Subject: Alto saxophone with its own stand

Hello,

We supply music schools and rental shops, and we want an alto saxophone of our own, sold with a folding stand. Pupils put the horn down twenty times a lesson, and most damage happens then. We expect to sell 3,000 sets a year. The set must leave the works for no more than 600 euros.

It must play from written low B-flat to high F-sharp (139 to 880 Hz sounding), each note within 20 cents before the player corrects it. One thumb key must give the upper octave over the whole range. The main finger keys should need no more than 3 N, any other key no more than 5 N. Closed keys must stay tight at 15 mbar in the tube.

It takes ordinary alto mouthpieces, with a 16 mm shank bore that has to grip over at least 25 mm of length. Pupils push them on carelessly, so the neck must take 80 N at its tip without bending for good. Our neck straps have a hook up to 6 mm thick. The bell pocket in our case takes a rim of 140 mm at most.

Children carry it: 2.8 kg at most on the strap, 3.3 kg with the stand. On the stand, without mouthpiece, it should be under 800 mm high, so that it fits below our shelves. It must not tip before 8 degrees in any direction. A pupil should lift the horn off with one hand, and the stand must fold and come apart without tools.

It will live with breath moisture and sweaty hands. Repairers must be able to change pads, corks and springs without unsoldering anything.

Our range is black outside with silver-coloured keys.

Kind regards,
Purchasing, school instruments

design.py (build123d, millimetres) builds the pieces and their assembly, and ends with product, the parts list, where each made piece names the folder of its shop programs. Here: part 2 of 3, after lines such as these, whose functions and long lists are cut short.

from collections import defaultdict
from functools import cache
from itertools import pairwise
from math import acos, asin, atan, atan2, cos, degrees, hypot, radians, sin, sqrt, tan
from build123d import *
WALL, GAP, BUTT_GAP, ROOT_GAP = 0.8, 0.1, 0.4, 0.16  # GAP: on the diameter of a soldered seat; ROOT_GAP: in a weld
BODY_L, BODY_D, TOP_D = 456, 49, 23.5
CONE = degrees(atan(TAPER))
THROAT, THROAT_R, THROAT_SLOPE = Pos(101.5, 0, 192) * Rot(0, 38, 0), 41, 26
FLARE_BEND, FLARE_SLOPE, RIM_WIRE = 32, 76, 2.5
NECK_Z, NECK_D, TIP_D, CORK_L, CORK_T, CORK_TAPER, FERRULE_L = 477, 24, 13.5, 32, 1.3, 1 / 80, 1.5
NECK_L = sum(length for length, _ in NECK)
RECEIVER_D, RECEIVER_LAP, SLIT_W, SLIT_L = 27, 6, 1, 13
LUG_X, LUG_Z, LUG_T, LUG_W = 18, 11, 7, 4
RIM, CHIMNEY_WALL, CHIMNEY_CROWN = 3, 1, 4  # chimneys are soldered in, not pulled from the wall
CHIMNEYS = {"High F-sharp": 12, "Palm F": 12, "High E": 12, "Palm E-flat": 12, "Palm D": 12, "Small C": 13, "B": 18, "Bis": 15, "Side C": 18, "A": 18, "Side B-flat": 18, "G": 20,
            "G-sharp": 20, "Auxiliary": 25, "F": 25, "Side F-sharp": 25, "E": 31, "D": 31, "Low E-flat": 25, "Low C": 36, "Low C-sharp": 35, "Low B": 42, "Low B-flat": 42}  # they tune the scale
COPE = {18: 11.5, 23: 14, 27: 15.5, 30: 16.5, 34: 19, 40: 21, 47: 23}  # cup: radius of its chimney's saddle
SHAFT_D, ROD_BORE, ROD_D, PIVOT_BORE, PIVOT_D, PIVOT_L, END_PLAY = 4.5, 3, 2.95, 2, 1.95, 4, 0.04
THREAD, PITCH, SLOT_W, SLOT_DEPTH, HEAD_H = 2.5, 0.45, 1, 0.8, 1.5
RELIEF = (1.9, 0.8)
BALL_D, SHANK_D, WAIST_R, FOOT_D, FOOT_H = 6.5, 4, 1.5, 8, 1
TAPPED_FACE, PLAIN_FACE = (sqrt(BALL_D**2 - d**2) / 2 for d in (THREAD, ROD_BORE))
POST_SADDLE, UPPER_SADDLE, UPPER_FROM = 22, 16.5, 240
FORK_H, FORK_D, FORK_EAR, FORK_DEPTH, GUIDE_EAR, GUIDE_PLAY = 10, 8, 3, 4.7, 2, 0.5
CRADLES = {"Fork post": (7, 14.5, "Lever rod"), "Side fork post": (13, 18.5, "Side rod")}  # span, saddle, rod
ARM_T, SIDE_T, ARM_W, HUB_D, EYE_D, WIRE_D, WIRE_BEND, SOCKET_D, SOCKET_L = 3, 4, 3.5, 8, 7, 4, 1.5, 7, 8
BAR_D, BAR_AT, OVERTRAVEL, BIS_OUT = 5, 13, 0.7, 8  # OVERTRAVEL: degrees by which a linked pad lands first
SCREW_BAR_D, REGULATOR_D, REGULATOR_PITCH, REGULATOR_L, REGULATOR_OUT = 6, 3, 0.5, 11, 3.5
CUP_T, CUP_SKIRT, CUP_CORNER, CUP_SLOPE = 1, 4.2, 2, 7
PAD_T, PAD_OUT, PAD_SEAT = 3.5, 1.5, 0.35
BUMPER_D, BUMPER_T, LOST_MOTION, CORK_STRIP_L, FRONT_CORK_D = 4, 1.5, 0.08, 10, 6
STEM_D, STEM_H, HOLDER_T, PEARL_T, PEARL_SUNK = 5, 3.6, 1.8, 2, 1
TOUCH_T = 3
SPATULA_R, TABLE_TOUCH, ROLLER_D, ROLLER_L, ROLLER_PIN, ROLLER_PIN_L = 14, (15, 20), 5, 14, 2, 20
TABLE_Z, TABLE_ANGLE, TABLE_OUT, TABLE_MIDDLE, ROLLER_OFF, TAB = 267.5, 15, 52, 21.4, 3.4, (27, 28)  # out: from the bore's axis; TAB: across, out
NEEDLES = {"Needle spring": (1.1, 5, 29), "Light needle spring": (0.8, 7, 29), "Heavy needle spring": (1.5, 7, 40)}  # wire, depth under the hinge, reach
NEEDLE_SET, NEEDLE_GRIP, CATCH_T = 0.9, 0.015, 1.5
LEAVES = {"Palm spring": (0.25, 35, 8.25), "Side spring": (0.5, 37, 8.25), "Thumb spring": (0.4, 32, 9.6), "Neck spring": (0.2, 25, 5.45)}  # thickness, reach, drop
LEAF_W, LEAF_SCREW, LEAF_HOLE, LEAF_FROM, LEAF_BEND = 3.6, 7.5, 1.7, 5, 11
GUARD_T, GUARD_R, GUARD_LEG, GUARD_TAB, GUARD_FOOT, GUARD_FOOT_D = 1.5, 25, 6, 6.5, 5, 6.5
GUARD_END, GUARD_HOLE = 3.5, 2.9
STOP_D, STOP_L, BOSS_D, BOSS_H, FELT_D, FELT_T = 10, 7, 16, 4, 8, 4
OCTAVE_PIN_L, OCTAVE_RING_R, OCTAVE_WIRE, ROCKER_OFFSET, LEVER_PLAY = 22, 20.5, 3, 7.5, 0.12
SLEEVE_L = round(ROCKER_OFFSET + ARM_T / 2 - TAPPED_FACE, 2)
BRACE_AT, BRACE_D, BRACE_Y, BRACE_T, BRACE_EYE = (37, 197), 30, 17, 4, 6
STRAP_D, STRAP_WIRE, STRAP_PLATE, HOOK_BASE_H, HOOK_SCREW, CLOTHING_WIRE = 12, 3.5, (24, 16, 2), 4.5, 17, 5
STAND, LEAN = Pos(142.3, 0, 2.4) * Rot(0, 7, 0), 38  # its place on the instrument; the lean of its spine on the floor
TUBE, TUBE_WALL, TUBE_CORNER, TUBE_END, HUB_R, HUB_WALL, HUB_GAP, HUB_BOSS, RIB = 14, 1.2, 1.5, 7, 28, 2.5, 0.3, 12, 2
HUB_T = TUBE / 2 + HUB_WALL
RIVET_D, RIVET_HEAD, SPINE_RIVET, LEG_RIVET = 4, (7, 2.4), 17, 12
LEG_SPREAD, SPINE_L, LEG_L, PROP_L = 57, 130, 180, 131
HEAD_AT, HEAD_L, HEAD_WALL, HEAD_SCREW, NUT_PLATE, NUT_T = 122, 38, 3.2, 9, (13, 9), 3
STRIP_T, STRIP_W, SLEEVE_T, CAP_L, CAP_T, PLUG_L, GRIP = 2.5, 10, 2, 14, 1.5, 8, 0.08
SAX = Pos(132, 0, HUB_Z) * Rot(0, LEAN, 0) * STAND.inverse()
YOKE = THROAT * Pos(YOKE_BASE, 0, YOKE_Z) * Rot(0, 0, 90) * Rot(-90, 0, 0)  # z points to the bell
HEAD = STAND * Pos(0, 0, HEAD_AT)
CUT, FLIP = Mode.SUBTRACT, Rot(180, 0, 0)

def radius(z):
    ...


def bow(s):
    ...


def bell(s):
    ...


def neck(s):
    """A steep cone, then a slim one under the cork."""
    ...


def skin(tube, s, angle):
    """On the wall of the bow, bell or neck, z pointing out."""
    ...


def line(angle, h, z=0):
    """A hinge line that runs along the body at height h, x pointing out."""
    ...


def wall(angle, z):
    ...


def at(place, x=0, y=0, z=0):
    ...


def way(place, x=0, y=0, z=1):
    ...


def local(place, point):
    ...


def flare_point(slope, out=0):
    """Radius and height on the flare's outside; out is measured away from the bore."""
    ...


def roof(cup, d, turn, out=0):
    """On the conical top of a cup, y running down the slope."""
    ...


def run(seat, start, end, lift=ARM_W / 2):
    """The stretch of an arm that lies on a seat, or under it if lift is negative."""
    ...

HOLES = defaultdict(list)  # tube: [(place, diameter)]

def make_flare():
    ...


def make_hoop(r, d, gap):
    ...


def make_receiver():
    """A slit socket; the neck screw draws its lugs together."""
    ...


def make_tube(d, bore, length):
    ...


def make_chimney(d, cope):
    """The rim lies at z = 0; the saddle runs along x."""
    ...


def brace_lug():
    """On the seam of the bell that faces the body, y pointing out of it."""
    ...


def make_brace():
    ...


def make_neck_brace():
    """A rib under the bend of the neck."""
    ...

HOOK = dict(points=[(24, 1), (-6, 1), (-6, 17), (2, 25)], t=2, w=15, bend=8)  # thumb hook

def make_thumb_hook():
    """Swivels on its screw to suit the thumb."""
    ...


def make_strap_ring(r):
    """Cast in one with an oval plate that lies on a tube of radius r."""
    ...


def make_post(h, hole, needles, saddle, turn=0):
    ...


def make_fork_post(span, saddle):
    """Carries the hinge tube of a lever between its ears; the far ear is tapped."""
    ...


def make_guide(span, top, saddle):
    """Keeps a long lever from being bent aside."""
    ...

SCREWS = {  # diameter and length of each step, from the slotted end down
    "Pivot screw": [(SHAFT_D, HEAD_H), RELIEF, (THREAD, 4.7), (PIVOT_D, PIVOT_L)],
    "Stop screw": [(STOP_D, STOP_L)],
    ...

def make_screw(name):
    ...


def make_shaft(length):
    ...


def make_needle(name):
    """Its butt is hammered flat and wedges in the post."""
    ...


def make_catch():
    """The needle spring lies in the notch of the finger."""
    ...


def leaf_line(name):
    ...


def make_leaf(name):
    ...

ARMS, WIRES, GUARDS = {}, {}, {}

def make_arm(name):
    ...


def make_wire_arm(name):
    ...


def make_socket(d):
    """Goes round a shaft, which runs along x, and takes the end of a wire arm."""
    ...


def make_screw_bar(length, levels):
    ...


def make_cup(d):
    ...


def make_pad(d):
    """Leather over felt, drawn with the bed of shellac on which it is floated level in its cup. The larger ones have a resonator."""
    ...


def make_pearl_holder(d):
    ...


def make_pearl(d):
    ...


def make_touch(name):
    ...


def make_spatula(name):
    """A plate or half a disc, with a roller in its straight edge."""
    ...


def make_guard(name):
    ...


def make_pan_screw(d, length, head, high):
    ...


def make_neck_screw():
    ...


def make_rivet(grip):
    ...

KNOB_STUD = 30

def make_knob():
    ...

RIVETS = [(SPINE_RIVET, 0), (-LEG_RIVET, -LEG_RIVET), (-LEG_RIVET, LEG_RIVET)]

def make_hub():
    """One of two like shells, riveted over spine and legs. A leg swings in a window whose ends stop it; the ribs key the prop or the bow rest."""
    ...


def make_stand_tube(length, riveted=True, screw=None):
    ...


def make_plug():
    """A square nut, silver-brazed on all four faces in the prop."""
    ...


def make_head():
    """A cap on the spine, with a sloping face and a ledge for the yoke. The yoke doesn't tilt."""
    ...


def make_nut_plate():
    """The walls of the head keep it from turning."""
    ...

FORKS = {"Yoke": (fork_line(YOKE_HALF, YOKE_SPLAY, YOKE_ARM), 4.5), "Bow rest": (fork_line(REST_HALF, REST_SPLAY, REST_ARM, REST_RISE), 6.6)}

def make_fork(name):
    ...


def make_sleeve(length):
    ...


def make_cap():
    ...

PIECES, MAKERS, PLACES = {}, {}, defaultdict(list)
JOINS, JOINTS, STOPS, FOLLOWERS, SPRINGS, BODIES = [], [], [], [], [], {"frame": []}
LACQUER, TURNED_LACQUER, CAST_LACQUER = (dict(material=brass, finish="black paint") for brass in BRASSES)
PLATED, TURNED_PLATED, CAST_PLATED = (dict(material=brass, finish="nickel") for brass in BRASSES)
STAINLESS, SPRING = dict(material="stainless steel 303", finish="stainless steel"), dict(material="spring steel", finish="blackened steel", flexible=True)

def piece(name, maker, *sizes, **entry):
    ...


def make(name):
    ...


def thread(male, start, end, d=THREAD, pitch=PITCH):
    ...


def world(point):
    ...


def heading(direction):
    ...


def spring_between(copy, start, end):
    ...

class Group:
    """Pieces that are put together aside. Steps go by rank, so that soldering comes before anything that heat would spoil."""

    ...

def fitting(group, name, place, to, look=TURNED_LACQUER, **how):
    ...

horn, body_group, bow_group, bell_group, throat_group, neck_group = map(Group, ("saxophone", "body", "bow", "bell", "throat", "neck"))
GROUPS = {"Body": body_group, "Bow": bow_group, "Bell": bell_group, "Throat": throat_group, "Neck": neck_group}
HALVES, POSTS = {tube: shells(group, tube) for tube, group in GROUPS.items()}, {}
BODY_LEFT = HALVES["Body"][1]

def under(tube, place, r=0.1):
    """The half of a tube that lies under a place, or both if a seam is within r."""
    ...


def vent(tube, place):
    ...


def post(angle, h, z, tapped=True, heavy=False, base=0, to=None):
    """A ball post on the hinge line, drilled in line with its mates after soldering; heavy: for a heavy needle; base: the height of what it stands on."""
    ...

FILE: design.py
class Key(Group):
    """What turns on one hinge. swing: degrees from rest to pressed; a positive one lowers what lies at larger angles round the body."""

    def __init__(self, name, angle, h, swing, hinge=None):
        super().__init__(name)
        self.angle, self.h, self.swing, self.hinge = angle, h, swing, hinge or line(angle, h)
        self.joint = dict(name=name, type="hinge", on="frame", moves=name, at=world(self.hinge.position), axis=heading(way(self.hinge)), range=sorted((0, swing)))
        self.screws, self.needles, BODIES[name] = [], [], self.copies
        JOINTS.append(self.joint)

    def wedge(self, group, rank):
        """Pushes its needle through the post, tip first."""
        for name, seat, tip, its_post in self.needles:
            needle = group.fit(name, seat, its_post, "press", seat.position - tip, (tip - seat.position).length + SHANK_D, rank)
            spring_between(needle, ["frame", world(seat.position)], [self.name, world(tip)])

    def mount(self, group, path, **turn):
        group.take(self, path, rank=7, **turn)
        for name, place, travel in self.screws:
            group.fit(name, place, travel=travel, rank=7)

    def spot(self, z, angle, h, lean=0):
        """A place at height h over the body, square to this hinge."""
        return line(self.angle, -radius(z), z) * Rot(0, 0, angle - self.angle) * Pos(radius(z) + h, 0, 0) * Rot(0, 90, 0) * Rot(lean, 0, 0)

    def via(self, z, angle, h):
        return self.spot(z, angle, h).position

    def moved(self, place, part=1):
        return self.hinge * Rot(0, 0, self.swing * part) * self.hinge.inverse() * place

    def stop(self, pressed, *between):
        STOPS.append(dict(joint=self.name, at=self.swing * pressed, between=list(between)))

    def follows(self, own, *others, toward=-1):
        FOLLOWERS.append(dict(joint=self.name, between=[own, *others], toward=toward if self.swing > 0 else -toward))

    def on_pivots(self, low, high, heavy=False, **top):
        length = round(high - low - 2 * TAPPED_FACE - END_PLAY, 2)
        self.shaft = self.fit(piece(f"{self.name} shaft", make_shaft, length, **TURNED_PLATED), self.hinge * Pos(0, 0, (low + high - length) / 2), rank=0)
        post(self.angle, self.h, low, heavy=heavy), post(self.angle, self.h, high, **top)
        self.screws = [("Pivot screw", self.hinge * Pos(0, 0, z) * turn * Pos(0, 0, TAPPED_FACE + HEAD_H), 10) for z, turn in ((low, FLIP), (high, Pos()))]
        self.top, self.joint["at"] = high, world(at(self.hinge, z=low + 4))
        return self

    def on_rod(self, low, high):
        length = round(high - low - END_PLAY, 2)
        self.shaft = self.fit(piece(f"{self.name} tube", make_tube, SHAFT_D, ROD_BORE, length, **PLATED), self.hinge * Pos(0, 0, (low + high - length) / 2), rank=0)
        self.top, self.joint["at"] = high, world(at(self.hinge, z=(low + high) / 2))
        return self

    def flat(self, name, place, strokes, eyes, taps=(), t=ARM_T):
        xy = lambda p: tuple(local(place, p))[:2]
        ARMS[name] = [[xy(p) for p in points] for points in strokes], [(xy(p), *sizes) for p, *sizes in eyes], [place.inverse() * tap for tap in taps], t
        return piece(name, make_arm, name, **PLATED)

    def arm(self, what, z, *strokes, eyes=()):
        """A flat arm, brazed round the shaft at z; each stroke starts at the hinge."""
        place = self.hinge * Pos(0, 0, z)
        name = self.flat(f"{self.name} {what}", place, [[place.position, *points] for points in strokes], [*eyes, (place.position, SHAFT_D + GAP, HUB_D)])
        return self.fit(name, place, self.shaft, travel=self.top - z + 5, rank=1 + z / 1000)

    def bent(self, what, points, d, to, out):
        name = f"{self.name} {what}"
        WIRES[name] = [tuple(p - points[0]) for p in points], d
        return self.fit(piece(name, make_wire_arm, name, **PLATED), Pos(points[0]), to, out=out, rank=2)

    def wire(self, what, points, d=WIRE_D):
        """A bent arm that starts square to the shaft, in a socket."""
        z = local(self.hinge, points[0]).Z
        root = at(self.hinge, z=z)
        out = (points[0] - root).normalized()
        name, place = piece(f"Arm socket {d}", make_socket, d, **TURNED_PLATED), Location(Plane(root, way(self.hinge), out))
        socket = self.fit(name, place, self.shaft, out=way(self.hinge), travel=self.top - z + 5, rank=1 + z / 1000)
        return self.bent(what, [root + out * SHAFT_D / 2, *points], d, socket, out)

    def bar(self, eye, low, high, arm):
        """A round bar beside the hinge, through the eye of an arm."""
        name = piece(f"{self.name} bar", make_tube, BAR_D, 0, round(high - low, 1), **PLATED)
        return self.fit(name, Pos(eye - self.hinge.position) * self.hinge * Pos(0, 0, low - local(self.hinge, eye).Z), arm, out=-way(self.hinge), travel=high - low + 2, rank=2)

    def regulators(self, what, z, *seats, via=()):
        """An arm at z whose bar has a corked regulating screw, set with thread lock, over each seat; the seats are given with the key pressed. Returns the corks."""
        seats = [self.moved(seat, -1) for seat in seats]
        levels = [local(self.hinge, seat.position).Z for seat in seats]
        low, high = min(z - ARM_T / 2, levels[0] - 3.5), max(z + ARM_T / 2, levels[-1] + 3.5)
        place, holes = seats[0] * Pos(levels[0] - low, 0, BUMPER_T + REGULATOR_OUT + SCREW_BAR_D / 2) * Rot(0, -90, 0), [round(level - low, 2) for level in levels]
        eye = at(place, z=z - low)
        arm = self.arm(what, z, [*via, eye], eyes=[(eye, SCREW_BAR_D + GAP, SCREW_BAR_D + 3)])
        threads = [entry for hole in holes for entry in thread(False, [-SCREW_BAR_D / 2, 0, hole], [SCREW_BAR_D / 2, 0, hole], REGULATOR_D, REGULATOR_PITCH)]
        bar = self.fit(piece(f"{self.name} screw bar", make_screw_bar, round(high - low, 1), holes, **TURNED_PLATED, threads=threads), place, arm, out=way(place) * (levels[0] - z), travel=5, rank=2)
        return [self.bumper(seat, self.fit("Regulating screw", seat * Pos(0, 0, BUMPER_T + REGULATOR_L), bar, "glue", rank=4.5)) for seat in seats]

    def spring(self, z, side, name="Needle spring", opens=False, own_set=False):
        """Wedged in the post at z, it runs up (side 1) or down to a catch, and turns the key back, or on if it opens. own_set: it is bent further for this key."""
        d, depth, reach = NEEDLES[name]
        push = 1 if (self.swing > 0) != opens else -1
        place = self.hinge * Pos(0, 0, z + side * reach) * (Pos() if push > 0 else FLIP) * Rot(0, 0, -degrees((d - 0.8) / 2 / depth))
        self.fit(piece("Spring catch", make_catch, **PLATED), place, self.shaft, out=way(self.hinge), travel=self.top - z + reach + 6, rank=1 + (z + side * reach) / 1000)
        seat = self.hinge * Location(Plane((-depth, 0, z), (push * side, 0, 0), (0, 0, side)))
        self.needles.append((piece(f"{self.name} spring" if own_set else name, make_needle, name, **SPRING), seat, at(seat, 0, NEEDLE_SET, reach), POSTS[self.angle, self.h, z]))

    def tone_hole(self, tube, place, cup, cope=None, rim=RIM):
        """Its rim is faced level after soldering."""
        d, cope = CHIMNEYS[self.name], cope or COPE[cup]
        HOLES[tube].append((place, d + GAP))
        name = piece(f"Chimney {d}x{cope:.0f}", make_chimney, d, cope, **LACQUER)
        return place * Pos(0, 0, rim), GROUPS[tube].fit(name, place * Pos(0, 0, rim), under(tube, place, d / 2), travel=25, rank=1), cup

    def hole(self, z, angle, cup):
        return self.tone_hole("Body", self.spot(z, angle, 0), cup)

    def seat(self, hole, is_open):
        """Where the cup of a hole stands at rest."""
        self.chimney, self.d, self.is_open = hole[1], hole[2], is_open
        self.cup_place = self.moved(hole[0] * Pos(0, 0, PAD_OUT - PAD_SEAT), -is_open)

    def roof(self, turn, out=0):
        return roof(self.cup_place, self.d, turn, out)

    def cup(self, arm):
        down = -way(self.cup_place)
        self.cup_copy = self.fit(piece(f"Cup {self.d}", make_cup, self.d, **PLATED), self.cup_place, arm, out=down, travel=8)
        pad = piece(f"Pad {self.d}", make_pad, self.d, bought=f"saxophone pad {self.d - 2 * CUP_T - GAP:.1f} x {PAD_T}, leather over felt" + ", with resonator" * (self.d > 20), material="leather", finish="#b8662c plastic")
        self.pad = self.fit(pad, self.cup_place * Pos(0, 0, -PAD_OUT), self.cup_copy, "glue", down, 5)
        self.stop(self.is_open, self.pad, self.chimney)

    def cup_arm(self, z, angle, d, is_open, *more, via=(), start=None, eyes=()):
        """A tone hole in the body, with its cup on a flat arm."""
        self.seat(self.hole(z, angle, d), is_open)
        self.main = self.arm("cup arm", z, [*via, *run(self.roof(180 * (angle > self.angle)), start or d / 2 + 1.5, 2)], *more, eyes=eyes)
        self.cup(self.main)

    def cup_wire(self, hole, is_open, turn, reach, via=()):
        self.seat(hole, is_open)
        self.cup(self.wire("cup arm", [*via, *run(self.roof(turn), reach, 1, WIRE_D / 2)]))

    def foot(self, z, side, pressed=False, splay=30):
        """A leg whose shoe meets the body, at rest or when pressed: its stroke and the seat of its bumper."""
        lift = BUMPER_T + ARM_W / 2
        ankle = degrees(asin((radius(z) + self.h) * sin(radians(splay)) / hypot(radius(z) + lift, 2.8))) - splay
        floor = self.moved(self.spot(z, self.angle + side * (ankle + degrees(atan2(2.8, radius(z) + lift))), 0), -pressed)
        return run(floor, -2.8 * side, 1.5 * side, lift), floor

    def shoe(self, floor, arm, pressed=False):
        self.stop(pressed, self.bumper(floor, arm), under("Body", floor)[0])

    def lone_foot(self, z, pressed, splay):
        leg, floor = self.foot(z, -1, pressed, splay)
        self.shoe(floor, self.arm("foot", z, leg), pressed)

    def pearl(self, place, to, d=15, **how):
        holder = self.fit(piece(f"Pearl holder {d}", make_pearl_holder, d, **TURNED_PLATED), place, to, rank=4, **how)
        self.fit(piece(f"Pearl {d}", make_pearl, d, material="acrylic", finish="#f3e3cd plastic"), place * Pos(0, 0, STEM_H + HOLDER_T - PEARL_SUNK), holder, "glue")
        return holder

    def touch(self, name, place, arm, out=None):
        return self.fit(piece(name, make_touch, name, **CAST_PLATED), place, arm, out=out, rank=4)

    def roller_touch(self, name, place, arm):
        spatula, axle = self.fit(piece(name, make_spatula, name, **CAST_PLATED), place, arm, rank=4), place * Pos(0, 0, 2) * Rot(90, 0, 0)
        fitting(self, "Roller", axle * Pos(0, 0, -ROLLER_L / 2), (), dict(material="acetal (POM)", finish="black plastic"), out=way(place), rank=6)
        pin = piece("Roller pin", make_tube, ROLLER_PIN, 0, ROLLER_PIN_L, bought=f"ISO2338 {ROLLER_PIN}x{ROLLER_PIN_L}")
        self.fit(pin, axle * Pos(0, 0, -ROLLER_PIN_L / 2), spatula, "press", travel=26, rank=7)
        return spatula


class Lever(Key):
    """A see-saw along the body, in a fork post; pressing its lower end lifts the upper."""

    def __init__(self, name, angle, z, swing, base=None, offset=0):
        self.base, self.z = (base or wall(angle, z)) * Rot(0, 0, 90), z
        super().__init__(name, angle, FORK_H, swing, self.base * Pos(-offset, 0, FORK_H) * Rot(0, 90, 0))

    def level(self, z, h, lean=0):
        return self.base * Pos(0, z - self.z, h) * Rot(lean, 0, 0)

    def lever(self, leaf, strokes, eyes=(), lean=0, t=ARM_T):
        """The flat spring is screwed under the lever, behind the pivot."""
        below = self.hinge * Rot(0, -90, 0) * Rot(lean, 0, 0) * Pos(0, 0, -ARM_W / 2) * Rot(0, 0, -90)
        hole = below * Pos(LEAF_SCREW, 0, 0)
        self.main = self.fit(self.flat(f"{self.name} lever", self.hinge, strokes, [*eyes, (self.hinge.position, SHAFT_D + GAP, HUB_D)], [hole], t), self.hinge, rank=0)
        spring = self.fit(piece(leaf, make_leaf, leaf, **SPRING), below, out=-way(below), travel=5, rank=6)
        self.fit("Spring screw", hole * Pos(0, 0, -LEAVES[leaf][0]) * FLIP, travel=5, rank=7)
        (x0, z0), _, (x1, z1) = leaf_line(leaf)
        spring_between(spring, [self.name, world(at(below, x0, 0, z0))], ["frame", world(at(below, x1, 0, z1))])

    def in_fork(self, tube="Body", name="Fork post"):
        """On a hinge tube between the ears of a fork post."""
        span, saddle, its_rod = CRADLES[name]
        threads, length = thread(False, [-span / 2 - FORK_EAR, 0, FORK_H], [-span / 2, 0, FORK_H]), span - END_PLAY
        GROUPS[tube].fit(piece(name, make_fork_post, span, saddle, **CAST_LACQUER, threads=threads), self.base, under(tube, self.base))
        self.fit(piece(f"Hinge tube {span}", make_tube, SHAFT_D, ROD_BORE, length, **PLATED), self.hinge * Pos(0, 0, -length / 2), self.main)
        self.screws = [(its_rod, self.hinge * Pos(0, 0, span / 2 + FORK_EAR), span + 2 * FORK_EAR + 2)]

    def heel(self, z):
        floor = self.moved(self.level(z, 0), -1)
        return run(floor, 2.5, -1.5, BUMPER_T + ARM_W / 2), floor


def screw(name, look=STAINLESS, d=THREAD, pitch=PITCH):
    k = [step[0] for step in SCREWS[name]].index(d)
    start, end = (-sum(length for _, length in SCREWS[name][:n]) for n in (k, k + 1))
    return piece(name, make_screw, name, **look, threads=thread(True, [0, 0, start], [0, 0, end], d, pitch))


def rod(name, angle, h, tapped, *plain, heavy=False):
    """One rod through a row of posts, screwed into the first."""
    post(angle, h, tapped, heavy=heavy), [post(angle, h, z, False) for z in plain]
    length = round(abs(plain[-1] - tapped) + PLAIN_FACE - TAPPED_FACE, 1)
    SCREWS[name] = [(ROD_D, length), RELIEF, (THREAD, 4.7)]
    return [(screw(name), line(angle, h, tapped) * (Pos() if plain[-1] > tapped else FLIP) * Pos(0, 0, TAPPED_FACE + length), length + 8)]


def guide(name, tube, place, t, top, saddle):
    GROUPS[tube].fit(piece(name, make_guide, t + GUIDE_PLAY, top, saddle, **LACQUER), place * Rot(0, 0, 90) * Rot(90, 0, 0), under(tube, place), out=way(place))


for name in ("Pivot screw", "Lever rod", "Side rod", "Lever screw"):
    screw(name)
screw("Regulating screw", TURNED_PLATED, REGULATOR_D, REGULATOR_PITCH)
piece("Spring screw", make_pan_screw, 1.6, 3, 3.2, 1.3, bought="ISO7045 M1.6x3")
piece("Guard screw", make_pan_screw, 2.5, 5, 5, 2.1, bought="ISO7045 M2.5x5", finish="nickel")


def back_bar(key, z, angle, d, far, splay, drivers):
    """A key that others close: their feet lift a bar behind its hinge. splay is negative if the bar lies at smaller angles."""
    tail = key.hinge * Rot(0, 0, -splay) * Pos(-BAR_AT, 0, 0) * Rot(-90 if splay > 0 else 90, 0, 0)
    on_tail = lambda level: key.hinge * Pos(0, 0, level) * key.hinge.inverse() * tail * Pos(0, 0, ARM_W / 2)
    eye, end_eye = (at(on_tail(level), z=BUMPER_T + BAR_D / 2) for level in (z, far))
    key.cup_arm(z, angle, d, True, [eye], eyes=[(eye, BAR_D + GAP, HUB_D)])
    bar, place = key.bar(eye, min(far, drivers[-1][1]) - ARM_T / 2, z + ARM_T / 2, key.main), key.hinge * Pos(0, 0, far)
    end = key.flat(f"{key.name} bar end", place, [[place.position, end_eye]], [(end_eye, BAR_D + GAP, HUB_D), (place.position, ROD_BORE, EYE_D)])
    key.fit(end, place, bar, out=-way(place), travel=20, rank=2)
    key.follows(bar, *[other.bumper(on_tail(level), other.main, -1) for other, level in drivers])


def stack_key(key, z, angle, d, splay, via=()):
    leg, floor = key.foot(z, -1 if angle > key.angle else 1, splay=splay)
    key.cup_arm(z, angle, d, True, leg, via=via)
    key.shoe(floor, key.main)


# Left hand: small C, B, bis and A on one rod. B and A close small C.
UPPER, UPPER_SWING, UPPER_HOLES, UPPER_SPLAY = (-92, 13), 13.5, -38, 38
upper_rod = rod("Upper rod", *UPPER, 257, 327, 391)
small_c = Key("Small C", *UPPER, UPPER_SWING - OVERTRAVEL).on_rod(358.5, 391 - PLAIN_FACE)
b_key = Key("B", *UPPER, UPPER_SWING).on_rod(327 + PLAIN_FACE, 358.5)
bis = Key("Bis", *UPPER, UPPER_SWING).on_rod(297, 327 - PLAIN_FACE)
a_key = Key("A", *UPPER, UPPER_SWING).on_rod(257 + TAPPED_FACE, 297 - ARM_T - END_PLAY)
bis.screws = upper_rod
stack_key(b_key, 343, UPPER_HOLES - 3, 23, UPPER_SPLAY)
stack_key(a_key, 281, UPPER_HOLES, 27, UPPER_SPLAY)
back_bar(small_c, 369, UPPER_HOLES - 5, 18, 297 - (ARM_T + END_PLAY) / 2, -UPPER_SPLAY, [(b_key, 343), (a_key, 281)])
b_key.pearl(b_key.roof(0, 7.5), b_key.cup_copy)
small_c.spring(391, -1, "Light needle spring"), b_key.spring(327, 1), bis.spring(327, -1, "Light needle spring"), a_key.spring(257, 1)

# G: its top finger holds the body octave vent shut until the key is pressed.
g_key = Key("G", -74, 23, 12).on_pivots(237.5, 441, heavy=True)
g_key.cup_arm(250, UPPER_HOLES, 30, True, start=11)
seat = g_key.spot(294, -13, 22, 8)
g_key.pearl(seat, g_key.arm("pearl arm", 294, [g_key.via(294, -55, 27), g_key.via(294, -33, 24.5), *run(seat, -6, 2, -ARM_W / 2)]))
g_key.spring(237.5, 1, "Heavy needle spring"), g_key.lone_foot(401, False, 12)

# Right hand: F, E and D each close the auxiliary pad.
LOWER, LOWER_SWING, LOWER_HOLES, LOWER_SPLAY = (0, 13), -12, -58, 42
lower_rod = rod("Lower rod", *LOWER, 18.5, 58, 156, 206)
aux = Key("Auxiliary", *LOWER, LOWER_SWING + OVERTRAVEL).on_rod(156 + PLAIN_FACE, 206 - PLAIN_FACE)
f_key = Key("F", *LOWER, LOWER_SWING).on_rod(112, 156 - PLAIN_FACE)
e_key = Key("E", *LOWER, LOWER_SWING).on_rod(58 + PLAIN_FACE, 112)
d_key = Key("D", *LOWER, LOWER_SWING).on_rod(18.5 + TAPPED_FACE + ARM_T + END_PLAY, 58 - PLAIN_FACE)
aux.screws = lower_rod
for key, z, d, turn, out in ((f_key, 137, 34, -110, 12), (e_key, 83, 40, 180, 4), (d_key, 35, 40, 90, 17)):
    stack_key(key, z, LOWER_HOLES, d, LOWER_SPLAY, via=[key.via(z, -13, 12)] * (key is d_key))
    key.pearl(key.roof(turn, out), key.cup_copy)

back_bar(aux, 174, LOWER_HOLES, 34, 18.5 + TAPPED_FACE + (ARM_T + END_PLAY) / 2, LOWER_SPLAY, [(f_key, 137), (e_key, 83), (d_key, 35)])
aux.spring(206, -1, "Light needle spring"), f_key.spring(156, -1), e_key.spring(58, 1), d_key.spring(18.5, 1)

# The bridge of the auxiliary key holds G-sharp shut and closes bis, whose arm runs on down the body to it. A closes bis too.
g_sharp = Key("G-sharp", -102, 13, -10).on_pivots(190, 227)
g_sharp.cup_arm(214, -50, 30, False)
over_g_sharp = aux.spot(207, -54, 9.35)
over_bis = over_g_sharp * Pos(-25, 0, 0)
bridge = aux.regulators("bridge", 201.5, over_g_sharp, over_bis, via=[aux.moved(aux.spot(201.5, -30, 19), -1).position])
bis.seat(bis.hole(317, UPPER_HOLES, 23), True)
beside, tail = (lambda z: at(bis.hinge, BIS_OUT, 0, z)), run(bis.moved(over_bis, -1), -7, 3, -WIRE_D / 2)
carriers = [bis.arm("carrier", z, [beside(z)], eyes=[(beside(z), WIRE_D + GAP, ARM_W)]) for z in (301, 308)]
bis.main = bis.bent("cup arm", [*run(bis.roof(180), -6, 13, WIRE_D / 2), beside(317), beside(local(bis.hinge, tail[0]).Z), *tail], WIRE_D, carriers, way(bis.hinge, 1, 0, 0))
bis.cup(bis.main)
bis.pearl(bis.roof(62, 9), bis.cup_copy, 9)
seat = bis.roof(180, -3.5) * Pos(0, 0, WIRE_D)
holder = seat * Rot(0, 0, 180) * Pos(5.3, 1.5, BUMPER_T - STEM_H)
arm = a_key.wire("pearl arm", [a_key.via(290.4, -66, 17), *(at(holder * Rot(0, 0, -30), x, 0, 1.7) for x in (12, STEM_D / 2))], 3)
bis.follows(bis.main, a_key.bumper(seat, a_key.pearl(holder, arm)), bridge[1])

def touch_arm(key, z, name, angle, h, lean=0, shift=0, via=(), splay=None):
    """An arm with a touch on its end and, with splay, a foot that stops the pressed key."""
    side = 1 if angle > key.angle else -1
    seat = key.spot(z, angle, h, lean)
    leg, floor = key.foot(z, side, True, splay) if splay else ([], None)
    arm = key.arm("touch arm", z, [*via, *run(seat, -5 * side, 3 * side, -ARM_W / 2)], *[leg] * bool(splay))
    if splay:
        key.shoe(floor, arm, True)
    return key.touch(name, seat * Pos(-shift, 0, 0), arm) if name else (seat, arm)


def table(key, z, across, out=TABLE_OUT):
    """A place on the table of the left little finger, or under it."""
    return key.spot(TABLE_Z, TABLE_ANGLE, out - radius(TABLE_Z)) * Pos(TABLE_Z - z, across, 0)


def on_tab(key, z):
    """Where a key of the table has the cork that takes the G-sharp lever along."""
    return key.moved(g_lever.moved(table(key, z, *TAB), 0.9) * Pos(0, 0, BAR_D / 2), -1)


# Left little finger: four level plates. B-flat takes B along; B and C-sharp press the bar of the G-sharp lever.
g_lever = Key("G-sharp lever", 18, 13, 16).on_pivots(216, 297)
c_lever = Key("C-sharp lever", 8, 23, 14).on_pivots(10.5, 279.5, heavy=True)
low_b = Key("Low B", -10, 28, 16.5).on_pivots(66, 266.5)
low_b_flat = Key("Low B-flat", -20, 28, 13.8).on_pivots(113, 231.5)
seat, eye, (leg, floor) = table(g_lever, 287, TABLE_MIDDLE), table(g_lever, 287, *TAB).position, g_lever.foot(287, 1, True, 24)
arm = g_lever.arm("touch arm", 287, run(seat, -5, 3, -ARM_W / 2), [eye], leg, eyes=[(eye, BAR_D + GAP, HUB_D)])
g_lever.touch("Wide table touch", seat, arm), g_lever.shoe(floor, arm, True)
tab = g_lever.bar(eye, 248.5, 287 + ARM_T / 2, arm)
seat, floor = on_tab(c_lever, 272), c_lever.moved(c_lever.spot(272, 55, 0), -1)
stretch = run(seat, -4, 5, BUMPER_T + ARM_W / 2)
leg = [(at(c_lever.hinge, z=272) + 2 * stretch[0]) / 3, *run(floor, -2.8, 1.5, BUMPER_T + ARM_W / 2)]
arm = c_lever.arm("touch arm", 272, [*stretch, *run(table(c_lever, 272, TABLE_MIDDLE), 14, 8.5, -ARM_W / 2)], leg)
c_lever.roller_touch("Table touch", table(c_lever, TABLE_Z, TABLE_MIDDLE + ROLLER_OFF) * Rot(0, 0, 90), arm), c_lever.shoe(floor, arm, True)
c_cork = c_lever.bumper(seat, arm)
arm = low_b.arm("touch arm", 261, run(table(low_b, 261, 0), -10, 13, -ARM_W / 2))
low_b.roller_touch("Table touch", table(low_b, TABLE_Z, TABLE_MIDDLE - ROLLER_OFF) * Rot(0, 0, -90), arm)
place = table(low_b_flat, 254, TABLE_MIDDLE)
arm = low_b_flat.wire("touch arm", [low_b_flat.via(224.5, -15, 43), *(at(place, 8, y, -WIRE_D / 2) for y in (-16, 6))])
plate, seat, under_tab = low_b_flat.roller_touch("Roller touch", place, arm), place * Pos(2, -11.5, -BUMPER_T), on_tab(low_b, 252)
lug = low_b.arm("lug", 252, [*run(seat, -17, 4, -ARM_W / 2 - LOST_MOTION), *run(under_tab, -5, 1.5, BUMPER_T + ARM_W / 2)])
low_b.follows(lug, low_b_flat.bumper(seat, plate)), g_lever.follows(tab, c_cork, low_b.bumper(under_tab, lug))
low_b_flat.cup_wire(low_b_flat.tone_hole("Bell", skin(bell, 97, -95), 47, 29), True, 135, 28)
low_b.cup_wire(low_b.tone_hole("Bell", skin(bell, 44, -95), 47, 29), True, 135, 28)
low_b_flat.spring(113, 1), low_b.spring(266.5, -1), g_lever.spring(216, 1), c_lever.spring(10.5, 1, "Heavy needle spring")

# G-sharp and low C-sharp: a light spring lifts the cup when its lever lets go of it. Low B holds C-sharp shut.
seat = g_sharp.roof(33, 13) * Rot(CUP_SLOPE, 0, 0) * Rot(0, 0, -33) * Rot(-CUP_SLOPE, 0, 0) * Pos(-ARM_T / 2, -3.5, 0)  # the shoulder of the cup slides along the cork
finger = g_lever.cork(seat, g_lever.arm("finger", local(g_lever.hinge, seat.position).Z, [at(seat, 0, 14, 5), *run(seat, 6, -4, BUMPER_T + ARM_W / 2)]))
g_lever.stop(False, finger, g_sharp.cup_copy), g_sharp.follows(g_sharp.cup_copy, finger, bridge[0], toward=1)
c_sharp = Key("Low C-sharp", -15, 23, -12).on_rod(10 + TAPPED_FACE, 49 - PLAIN_FACE)
c_sharp.screws = rod("C-sharp rod", c_sharp.angle, c_sharp.h, 10, 49)
c_sharp.cup_wire(c_sharp.tone_hole("Bow", skin(bow, 134, -100), 40, 25), False, 128, 39)
seat, held = c_sharp.spot(28, -2, 22), c_sharp.hinge * Pos(0, 0, 28) * Rot(0, 0, -135) * Rot(0, 90, 0) * Pos(0, 18, ARM_W / 2)
tail = c_sharp.arm("tail", 28, run(seat, -4, 0, -ARM_W / 2), [at(held, 0, 2, -ARM_W / 2)])
finger = c_lever.bumper(seat, c_lever.arm("finger", 28, run(seat, 3.5, -1, BUMPER_T + ARM_W / 2)))
c_lever.stop(False, finger, tail), c_sharp.follows(tail, finger, *low_b.regulators("holding arm", 72, held), toward=1)
g_sharp.spring(190, 1, "Light needle spring", opens=True), c_sharp.spring(10, 1, "Light needle spring", opens=True, own_set=True)

# Right little finger: low C and E-flat on one rod, with a roller in each touch.
low_rod = rod("Low rod", -140, 18, 63, -11.5, heavy=True)
low_c = Key("Low C", -140, 18, 9).on_rod(-11.5 + PLAIN_FACE, 21.6)
e_flat = Key("Low E-flat", -140, 18, 10).on_rod(21.6, 63 - TAPPED_FACE)
e_flat.screws = low_rod
low_c.cup_wire(low_c.tone_hole("Bow", skin(bow, 58, -90), 47, rim=2.4), True, -122, 56, [at(low_c.hinge, -4, 15, -1.5)])
e_flat.cup_wire(e_flat.tone_hole("Bow", skin(bow, 21, 0), 30, 19, 2), False, -115, 22, [e_flat.via(34, -162, 14)])
for key, z, roller in ((low_c, 20, 30), (e_flat, 42, 36)):
    seat, arm = touch_arm(key, z, None, -110, 22, -8, via=[key.via(z, -128, 19)])
    key.roller_touch("Roller touch", seat * Pos(z - roller, 0, 0) * Rot(0, 0, 180 * (z > roller)), arm)
low_c.spring(-11.5, 1), e_flat.spring(63, -1, "Heavy needle spring")

# Closed keys on long shafts
side_f = Key("Side F-sharp", -158, 13, 11).on_pivots(68, 122, heavy=True)
side_f.cup_arm(112, -210, 30, False)
side_f.pearl(*touch_arm(side_f, 73, None, -114, 13, -12, via=[side_f.via(73, -135, 15)], splay=30))
side_f.spring(68, 1, "Heavy needle spring")
high_f = Key("High F-sharp", -104, 23, -9).on_pivots(108, 446)
high_f.cup_arm(439, -22, 18, False, via=[high_f.via(439, -88, 28.5), high_f.via(439, -68, 30), high_f.via(439, -58, 13)])
touch_arm(high_f, 113, "Side touch", -120, 21, shift=-11)
high_e = Key("High E", -115, 23, -9).on_pivots(161, 419)
high_e.cup_arm(412, -55, 18, False, via=[high_e.via(412, -96, 13)])
touch_arm(high_e, 174, "Side touch", -136, 21)
high_f.lone_foot(146, True, 8), high_e.lone_foot(383, True, 8)
high_f.spring(108, 1), high_e.spring(419, -1)


def see_saw(name, angle, hole, d, pivot, swing, z, h, heel):
    key, kind = Lever(name, angle, pivot, swing), name.split()[0]
    t, fork_post = (SIDE_T, "Side fork post") if kind == "Side" else (ARM_T, "Fork post")
    key.seat(key.tone_hole("Body", wall(angle, hole), d), False)
    seat, (shoe, floor) = key.level(z, h), key.heel(heel)
    riser = [at(key.level(min(z + 24, pivot - 14), FORK_H)), *run(seat, 7, -6, -ARM_W / 2)]
    key.lever(f"{kind} spring", [[*run(key.roof(-90), 2, d / 2 + 1.5), key.hinge.position], [key.hinge.position, *riser], [key.hinge.position, at(key.level(heel + 10, FORK_H)), *shoe]], t=t)
    key.in_fork("Body", fork_post), key.cup(key.main), key.shoe(floor, key.main, True), key.touch(f"{kind} touch", seat * Rot(0, 0, 90), key.main)
    return key


# Palm keys, and one-piece side keys
palm_f = see_saw("Palm F", 22, 422, 18, 384, 7.5, 315, 24, 342)
palm_e_flat = see_saw("Palm E-flat", 61, 399, 18, 376, 8, 347, 32, 334)
palm_d = see_saw("Palm D", 108, 379, 18, 356, 8, 327, 28, 314)
side_c = see_saw("Side C", -170, 317, 23, 240, 3.5, 143, 13, 178)
side_b_flat = see_saw("Side B-flat", -137, 265, 23, 207, 4, 113, 13, 150)
for key, z in ((side_c, 298), (side_b_flat, 246)):
    guide("Side guide", "Body", wall(key.angle, z), SIDE_T, 16, 17.5)

# Front F closes B and lifts palm F.
front_f = Key("Front F", -10, 13, -13).on_pivots(376, 414)
seat = b_key.roof(103, 8.5) * Rot(CUP_SLOPE, 0, 0) * Rot(0, 0, -103) * Pos(0, 0, FRONT_CORK_D / 2 * tan(radians(CUP_SLOPE)) + LOST_MOTION)
place = seat * Pos(-5, -3, FELT_T)
plate = front_f.touch("Palm touch", place, front_f.wire("touch arm", [at(place, -34, 0, TOUCH_T + 1.5), at(place, -4, 0, TOUCH_T + 1.5)], 3), -way(place))
b_key.follows(b_key.cup_copy, front_f.fit(piece("Front cork", make_tube, FRONT_CORK_D, 0, FELT_T, material="cork", finish="cork"), seat, plate, "glue", -way(seat), 5))
seat, (leg, floor) = front_f.spot(408, 22, 5.4), front_f.foot(408, 1, splay=12)
tail = front_f.arm("tail", 408, [front_f.via(408, -3, 7), *run(seat, -3, 2, -ARM_W / 2)], leg)
front_f.shoe(floor, tail), front_f.spring(376, 1, "Light needle spring")
FOLLOWERS.insert(0, FOLLOWERS.pop())  # B moves before the small C that it takes along
palm_f.follows(palm_f.main, front_f.bumper(seat, tail, -1))

# Octave: the thumb lever lifts the middle of a rocker. One end carries the body pad, the other works the neck key.
OCTAVE, VENT_Z, ROCKER_Z, TAB_Z = 166, 428, 444.5, 461
RECEIVER = body_group.fit(piece("Receiver", make_receiver, **CAST_LACQUER), Pos(0, 0, BODY_L), HALVES["Body"], rank=1)
thumb = Lever("Thumb", OCTAVE, 418, 4, offset=ROCKER_OFFSET)
rocker = Lever("Rocker", OCTAVE, ROCKER_Z, 5)
seat = thumb.level(362, 12) * Pos(-ROCKER_OFFSET, 0, 0)
thumb.lever("Thumb spring", [[rocker.hinge.position, thumb.hinge.position, *run(seat, 10, -6, -ARM_W / 2)]], [(rocker.hinge.position, THREAD, EYE_D)])
PIECES["Thumb lever"]["threads"] = thread(False, *[[*ARMS["Thumb lever"][1][0][0], z] for z in (-ARM_T / 2, ARM_T / 2)])
thumb.touch("Palm touch", seat * Rot(0, 0, 90), thumb.main)
ARMS["Thumb stop"] = [[(2, ARM_W / 2), (-ROCKER_OFFSET - 2, ARM_W / 2)]], [], [], ARM_T
block = body_group.fit(piece("Thumb stop", make_arm, "Thumb stop", **LACQUER), thumb.level(368, 0) * Rot(90, 0, 0), BODY_LEFT, out=way(thumb.base))
thumb.stop(True, thumb.bumper(seat * Pos(0, 6, -ARM_W - BUMPER_T), thumb.main), block)
piece("Lever tube", make_tube, SHAFT_D, ROD_BORE, SLEEVE_L - LEVER_PLAY, **PLATED)
thumb.fit("Lever tube", thumb.hinge * Pos(0, 0, -ARM_T / 2), thumb.main)
body_group.fit(piece("Thumb post", make_post, FORK_H, THREAD, [], UPPER_SADDLE, 90, **TURNED_LACQUER, threads=thread(False, [0, -TAPPED_FACE, FORK_H], [0, TAPPED_FACE, FORK_H])), wall(OCTAVE, thumb.z), BODY_LEFT)
thumb.screws = [("Lever screw", thumb.hinge * FLIP * Pos(0, 0, ARM_T / 2 + HEAD_H + LEVER_PLAY / 2), 12)]
rocker.seat(vent("Body", wall(OCTAVE, VENT_Z)), False)
ledge = rocker.level(TAB_Z, RECEIVER_D / 2 - radius(TAB_Z), CONE)
rocker.main = rocker.fit(rocker.flat("Rocker", rocker.hinge, [[*run(rocker.roof(90), -0.5, 7), rocker.hinge.position, *run(ledge, -7, 2, BUMPER_T + ARM_W / 2)]], [(rocker.hinge.position, SHAFT_D + GAP, HUB_D)]), rocker.hinge, rank=0)
rocker.fit("Lever tube", rocker.hinge * Pos(0, 0, ARM_T / 2 - ROCKER_OFFSET + LEVER_PLAY / 2), rocker.main)
rocker.cup(rocker.main)
rocker.joint.update(on="Thumb", range=[-11.5, rocker.swing]), STOPS[-1].update(joint="Thumb")
cork = rocker.roof(90) * Pos(0, 0, ARM_W)
seat = g_key.spot(VENT_Z + 0.5, OCTAVE - 360, local(rocker.base, at(cork, z=BUMPER_T)).Z)
finger = g_key.arm("octave finger", VENT_Z + 0.5, [g_key.via(VENT_Z, -92, 13), g_key.via(VENT_Z, -116, 14), g_key.via(VENT_Z, -138, 22), *run(seat, 14, -5)])
rocker.follows(rocker.main, g_key.cork(seat * Pos(0, 0, -BUMPER_T), finger), body_group.bumper(ledge, RECEIVER, -1))
pin_key = Key("Octave pin", -140, 13, 13.5).on_pivots(410, 468, base=RECEIVER_D / 2 - radius(468), to=RECEIVER)
pin = pin_key.spot(TAB_Z, -170, 6)
seat = pin_key.spot(TAB_Z, OCTAVE - 360, RECEIVER_D / 2 - radius(TAB_Z) + 2 * BUMPER_T + ARM_W + 2 * LOST_MOTION)
tab = pin_key.arm("arm", TAB_Z, [pin_key.via(TAB_Z, -170, 13), *run(seat, 5, -4)], [pin.position], eyes=[(pin.position, OCTAVE_WIRE + GAP, 6)])
pin_copy = pin_key.fit(piece("Octave pin", make_tube, OCTAVE_WIRE, 0, OCTAVE_PIN_L, **PLATED), pin * Rot(0, -90, 0) * Pos(0, 0, -ARM_T / 2), tab)
pin_key.follows(tab, rocker.bumper(ledge * Pos(0, 0, BUMPER_T + ARM_W), rocker.main, -1))
thumb.take(rocker, way(rocker.hinge), 10, 8)
thumb.fit("Lever screw", rocker.hinge * Pos(0, 0, ARM_T / 2 - ROCKER_OFFSET + SLEEVE_L + HEAD_H), travel=12, rank=8)
neck_key = Lever("Neck key", 0, 0, 5, skin(neck, 27, 0))
neck_key.seat(vent("Neck", skin(neck, 73, 0)), False)
OCTAVE_RING = Pos(-2.1, 0, 484) * Rot(0, -27, 0)
neck_key.lever("Neck spring", [[*run(neck_key.roof(-90), 1.5, 9), (-4.5, 0, 525.5), neck_key.hinge.position, at(neck_key.level(-13, FORK_H - 13 * tan(radians(20)))), at(OCTAVE_RING, OCTAVE_RING_R)]], lean=20)
neck_key.in_fork("Neck"), neck_key.cup(neck_key.main), guide("Neck guide", "Neck", skin(neck, 38, 0), ARM_T, 13.5, 10.5)
neck_key.follows(neck_key.fit(piece("Octave ring", make_hoop, OCTAVE_RING_R, OCTAVE_WIRE, 10, **PLATED), OCTAVE_RING, neck_key.main, out=-way(OCTAVE_RING)), pin_copy)

# Fixed fittings
feet = [wall(78, z) for z in (22, 200)]
WIRES["Clothing guard"] = [tuple(at(feet[k], z=h)) for k, h in ((0, 0), (0, 27), (1, 27), (1, 0))], CLOTHING_WIRE
flanges = [fitting(body_group, "Guard flange", foot, BODY_LEFT) for foot in feet]
body_group.fit(piece("Clothing guard", make_wire_arm, "Clothing guard", **PLATED), Pos(), flanges, out=way(feet[0]))
neck_group.fit(piece("Neck brace", make_neck_brace, **LACQUER), Rot(90, 0, 0), HALVES["Neck"], out=(-1, 0, -1), travel=10)
fitting(body_group, "Thumb rest", wall(158, 342), BODY_LEFT)
place = wall(125, 67) * Pos(0, 0, HOOK_BASE_H)
fitting(body_group, "Hook base", wall(125, 67), BODY_LEFT, dict(TURNED_LACQUER, threads=thread(False, [0, 0, 0], [0, 0, HOOK_BASE_H], 4, 0.7)))
body_group.fit(piece("Thumb hook", make_thumb_hook, **LACQUER), place * Pos(-HOOK_SCREW, 0, 0), rank=8)
body_group.fit(piece("Hook screw", make_pan_screw, 4, 6, 7.6, 2.2, bought="ISO7380 M4x6", finish="nickel"), place * Pos(0, 0, HOOK["t"]), travel=8, rank=8)
body_group.fit(piece("Strap ring", make_strap_ring, round(radius(222), 1), **CAST_LACQUER), wall(158, 222), BODY_LEFT)
flare_group, RIM_AT = Group("flare"), flare_point(FLARE_SLOPE - 0.5, RIM_WIRE / 2)  # the rim is not rolled over its wire
FLARE = flare_group.fit(piece("Flare", make_flare, **LACQUER, inside="brass"), THROAT, HALVES["Throat"], "weld")
flare_group.fit(piece("Rim wire", make_hoop, RIM_AT[0], RIM_WIRE, 0.2, **LACQUER), THROAT * Pos(0, 0, RIM_AT[1]), FLARE, out=-way(THROAT), travel=30)
throat_group.take(flare_group, way(THROAT), 20, 0), bell_group.take(throat_group, way(bell(0)[0]), 20, 0)
JOINS += [[a, b, "weld"] for a, b in zip(HALVES["Throat"], HALVES["Bell"])]
TENON = fitting(neck_group, "Tenon", Pos(0, 0, BODY_L), HALVES["Neck"], out=(0, 0, -1), rank=1)
fitting(neck_group, "Ferrule", neck(NECK_L - FERRULE_L)[0], HALVES["Neck"], rank=1)
fitting(neck_group, "Neck cork", neck(NECK_L - FERRULE_L - CORK_L)[0], HALVES["Neck"], dict(material="cork", finish="#c98f55 plastic"), how="glue", travel=36)

def guard(name, base, high, stops, feet):
    """A guard at a height over a tone hole. stops: key, seat on its open cup, turn of the crescent; feet: tube, place on it, root on the plate."""
    place, group, lobes, legs = base * Pos(0, 0, high), Group(name), [], []
    GUARDS[name] = lobes, legs
    plate = group.fit(piece(name, make_guard, name, **PLATED), place, rank=0)
    for key, seat, turn in stops:
        x, y, z = local(place, seat.position)
        lobes.append(Pos(x, y) * Rot(0, 0, turn))
        fitting(group, "Stop boss", place * Pos(x, y, GUARD_T), plate, dict(TURNED_PLATED, threads=thread(False, [0, 0, 0], [0, 0, BOSS_H], STOP_D, 1)))
        stop = group.fit(screw("Stop screw", TURNED_PLATED, STOP_D, 1), place * Pos(x, y, z + FELT_T + STOP_L), rank=4)
        felt = group.fit(piece("Felt", make_tube, FELT_D, 0, FELT_T, material="felt", finish="black felt"), place * Pos(x, y, z), stop, "glue", -way(place))
        key.stop(not key.is_open, key.cup_copy, felt)
    horn.take(group, way(place), 40, 9)
    for tube, foot, *tips in feet:
        fitting(GROUPS[tube], "Guard foot", foot, under(tube, foot))
        top = local(place, at(foot, z=GUARD_FOOT + GUARD_T / 2))
        n = top - local(place, at(foot, z=GUARD_FOOT + GUARD_T / 2 - 1))
        tilt = atan2(hypot(n.X, n.Y), n.Z)
        corner = -GUARD_TAB * cos(tilt)
        points = [(corner - 4.5, GUARD_T / 2), (corner, GUARD_T / 2), (corner, top.Z + GUARD_TAB * sin(tilt)), (GUARD_END * cos(tilt), top.Z - GUARD_END * sin(tilt))]
        legs.append((Pos(top.X, top.Y) * Rot(0, 0, degrees(atan2(n.Y, n.X))), points, [at(lobes[k], side * (GUARD_R - 2.6), -12) for k, side in tips]))
        horn.fit("Guard screw", foot * Pos(0, 0, GUARD_FOOT + GUARD_T), travel=8, rank=9)

guard("Bell guard", skin(bell, 44, -95), 27, [(low_b, low_b.roof(0, 16), 0), (low_b_flat, low_b_flat.roof(0, 16), 0)],
      [("Bell", skin(bell, 13, -64), (0, 1)), ("Bell", skin(bell, 70, -48), (0, -1), (1, 1)), ("Bell", skin(bell, 125, -72), (1, -1))])
guard("Low C guard", skin(bow, 58, -90), 24, [(low_c, low_c.roof(0, 10), 0)], [("Bow", skin(bow, 33, -52), (0, 1)), ("Bow", skin(bow, 88, -62), (0, -1))])
guard("E-flat guard", skin(bow, 21, 0), 18, [(e_flat, e_flat.moved(e_flat.roof(10, 9)), 0)], [("Body", wall(162, 15), (0, 1)), ("Bow", skin(bow, 47, 22), (0, -1))])

# Bow and bell are soldered into one, bonded to the keyed body in a shouldered ring and screwed to the brace
body_ring = fitting(bow_group, "Body ring", Pos(), HALVES["Bow"], TURNED_PLATED, how="glue")
ring = fitting(bow_group, "Bell ring", bell(0)[0], HALVES["Bow"], rank=1)
bow_group.take(bell_group, way(bell(0)[0]), 20, 4)
JOINS += [[ring, half, "solder"] for half in HALVES["Bell"]] + [[body_ring, half, "glue"] for half in HALVES["Body"]] + [[TENON, RECEIVER, "clamp"]]
body_group.fit(piece("Bell brace", make_brace, **CAST_LACQUER), Pos(), BODY_LEFT, out=(1, 0, 0), travel=30, rank=1)
ARMS["Brace lug"] = [[(-4, ARM_W / 2), (4, ARM_W / 2)]], [((0, BRACE_EYE), 3.2, 9)], [], ARM_T
bell_group.fit(piece("Brace lug", make_arm, "Brace lug", **LACQUER), brace_lug(), HALVES["Throat"], out=way(brace_lug(), 0, 1, 0))
horn.take(body_group, (0, 0, 1), rank=0)
horn.take(bow_group, [(0, 0, -8), (80, 0, 0)], rank=0)
horn.fit(piece("Brace screw", make_pan_screw, 3, 10, 5.6, 2.4, bought="ISO7045 M3x10", finish="nickel"), brace_lug() * Pos(0, BRACE_EYE, ARM_T / 2), travel=60, rank=0)

# The keys are mounted from the inside out. Most come straight in; the others' moves are out, round and along the body.
DETOURS = {bis: [(-2, -2, 0), (52, -30, 0)], g_key: [(7, -4, 0), (12, -3, 5), (60, -12, 0)], high_f: [(54, 30, 0)], aux: [(60, -12, 0)], front_f: [(48, -36, 0)],
           c_sharp: [(30, -52, 0)], low_b: [(3, 0, 0), (30, -54, 0)], low_b_flat: [(9, -7, 0), (30, -52, 0)], c_lever: [(-2, -2, 0), (52, -30, 0)]}
BODY_KEYS = (palm_d, thumb, pin_key, side_f, side_b_flat, side_c, g_sharp, b_key, a_key, small_c, bis, high_e, g_key, high_f,
             f_key, e_key, d_key, aux, g_lever, c_lever, front_f, palm_f, palm_e_flat)
LATE = (g_key, c_lever, c_sharp, low_b_flat, low_c)  # their needles would bar the way, so they follow their keys; the others go in first
for group, keys in ((body_group, BODY_KEYS), (horn, (c_sharp, low_b, low_b_flat, low_c, e_flat))):
    for key in keys:
        key.mount(group, [way(line(key.angle, key.h), *move) for move in DETOURS.get(key, [(60, 0, 0)])])
        key.wedge(*((group, 7) if key in LATE else (body_group, 6)))
neck_key.mount(neck_group, [(5, 0, -110)], turn=dict(at=world((-8, 0, 480)), axis=[0, 1, 0], angle=55))
horn.take(neck_group, (0, 0, 1), 30, 10)
horn.fit(piece("Neck screw", make_neck_screw, bought="wing screw M4 x 10", material="brass C360", finish="nickel", threads=thread(True, [0, 0, 0], [0, 0, -10], 4, 0.7)),
         Pos(LUG_X, -SLIT_W / 2 - LUG_W, BODY_L + LUG_Z) * Rot(90, 0, 0) * Rot(0, 0, 80), rank=10)

# The stand: its legs fold on rivets; the knob draws bow rest, hub and prop together, and lets them off for carrying.
stand, prop, head = Group("stand"), Group("prop"), Group("head")
STEEL, POLYAMIDE, RUBBER = dict(material="mild steel S235", finish="black paint"), dict(material="PA6", finish="#4a4c50 plastic"), dict(material="rubber NR", finish="#5c544e rubber")
BACK, FRONT = STAND * Rot(0, 0, 180) * Rot(0, -90, 0), STAND * Rot(0, -90, 0)
piece("Foot cap", make_cap, **RUBBER), piece("Hub", make_hub, **POLYAMIDE)


def stand_tube(group, name, place, length, *holes, out=None):
    """Returns the tube and its foot cap."""
    tube = group.fit(piece(name, make_stand_tube, length, *holes, **STEEL), place, out=out)
    return [tube] if name == "Spine" else [tube, group.fit("Foot cap", place * Pos(0, 0, length), tube, "press", rank=4)]


def fork(group, name, place, sleeve, length, on):
    strip_copy = group.fit(piece(name, make_fork, name, **STEEL), place)
    (x0, z0), (x1, z1) = FORKS[name][0][-2:]
    for turn in (0, 180):
        end = place * Rot(0, 0, turn) * Pos(x1, 0, z1) * Rot(0, degrees(atan2(x1 - x0, z1 - z0)), 0)
        JOINS.append([on, group.fit(piece(sleeve, make_sleeve, length, **RUBBER), end, strip_copy, "press", travel=length + 2), "rests"])


plug = prop.fit(piece("Prop nut", make_plug, **STEEL, threads=thread(False, [0, 0, 0], [0, 0, PLUG_L], 6, 1)), BACK * Pos(0, 0, HUB_T + 0.5), rank=0)
JOINS.append([plug, stand_tube(prop, "Prop", BACK * Pos(0, 0, HUB_T), PROP_L, False)[0], "solder"])
hub = stand.fit("Hub", BACK)
stand_tube(stand, "Spine", STAND * Pos(0, 0, SPINE_RIVET - TUBE_END), SPINE_L, True, HEAD_AT + HEAD_SCREW - SPINE_RIVET + TUBE_END, out=way(FRONT))
for name, side in (("Near leg", 1), ("Far leg", -1)):
    pivot = STAND * Pos(0, -side * LEG_RIVET, -LEG_RIVET) * Rot(side * (180 - LEG_SPREAD), 0, 0)
    leg, _ = BODIES[name] = stand_tube(stand, "Leg", pivot * Pos(0, 0, -TUBE_END), LEG_L, out=way(FRONT))
    JOINTS.append(dict(name=name, type="hinge", on="frame", moves=name, at=world(pivot.position), axis=heading(way(STAND, side, 0, 0)), range=[0, LEG_SPREAD], lifted=True, holds_by=[hub, leg]))
    STOPS += [dict(joint=name, at=angle, between=[leg, hub]) for angle in (0, LEG_SPREAD)]
stand.fit("Hub", FRONT)
for x, y in RIVETS:
    stand.fit(piece("Rivet", make_rivet, 2 * HUB_T, bought=f"RIVET {RIVET_D}x{2 * HUB_T:g}"), FRONT * Pos(x, y, HUB_T), travel=25)
fork(stand, "Bow rest", FRONT * Pos(0, 0, HUB_T + STRIP_T / 2) * Rot(0, 0, 90), "Rest sleeve", 11, ring)
stand.take(prop, way(BACK))
stand.fit(piece("Knob", make_knob, bought=f"knurled knob 30 with stud M6 x {KNOB_STUD}", material="PA6", finish="#e6e0c8 plastic", grams=15, threads=thread(True, [0, 0, 0], [0, 0, -KNOB_STUD], 6, 1)),
          FRONT * Pos(0, 0, HUB_T + STRIP_T), travel=40)
head.fit(piece("Head", make_head, **POLYAMIDE), HEAD)
fork(head, "Yoke", YOKE, "Yoke sleeve", 53, FLARE)
head.fit(piece("Nut plate", make_nut_plate, material="mild steel S235", finish="blackened steel", threads=thread(False, [0, 0, 0], [0, 0, NUT_T], 4, 0.7)),
         YOKE * Pos(0, 0, -STRIP_T / 2 - HEAD_WALL - NUT_T), out=-way(HEAD), travel=35)
head.fit(piece("Yoke screw", make_pan_screw, 4, 10, 7.6, 2.2, bought="ISO7380 M4x10"), YOKE * Pos(0, 0, STRIP_T / 2))
stand.take(head, way(HEAD), 25, 4)
stand.fit(piece("Head screw", make_pan_screw, 2.9, 6.5, 5.6, 2.2, bought="TAPPING 2.9x6.5"), HEAD * Pos(0, TUBE / 2 + 0.2 + HEAD_WALL, HEAD_SCREW) * Rot(-90, 0, 0), rank=4)
stand.take(horn, way(THROAT, -1, 0, 1), 80, 9)

LEFT, RIGHT = (b_key, a_key, g_key), (f_key, e_key, d_key)
LOWEST = *LEFT, *RIGHT, low_c, low_b_flat
NOTES = [(), LEFT, LOWEST, (*LEFT, *RIGHT, thumb), (b_key, thumb), (thumb, palm_d, palm_e_flat, high_e), ()]  # the keys that are pressed for each


def copies(name):
    return [make(name).moved(SAX * place) for place in PLACES[name]]


if __name__ == "__main__":
    assembly = Compound(children=[
        *copies("Body left"),  # Body left
        *copies("Body right"),  # Body right
        *copies("Bow left"),  # Bow left
        *copies("Bow right"),  # Bow right
        *copies("Bell left"),  # Bell left
        *copies("Bell right"),  # Bell right
        *copies("Throat left"),  # Throat left
        *copies("Throat right"),  # Throat right
        *copies("Neck left"),  # Neck left
        *copies("Neck right"),  # Neck right

        *copies("Upper post 13"),  # Upper post 13
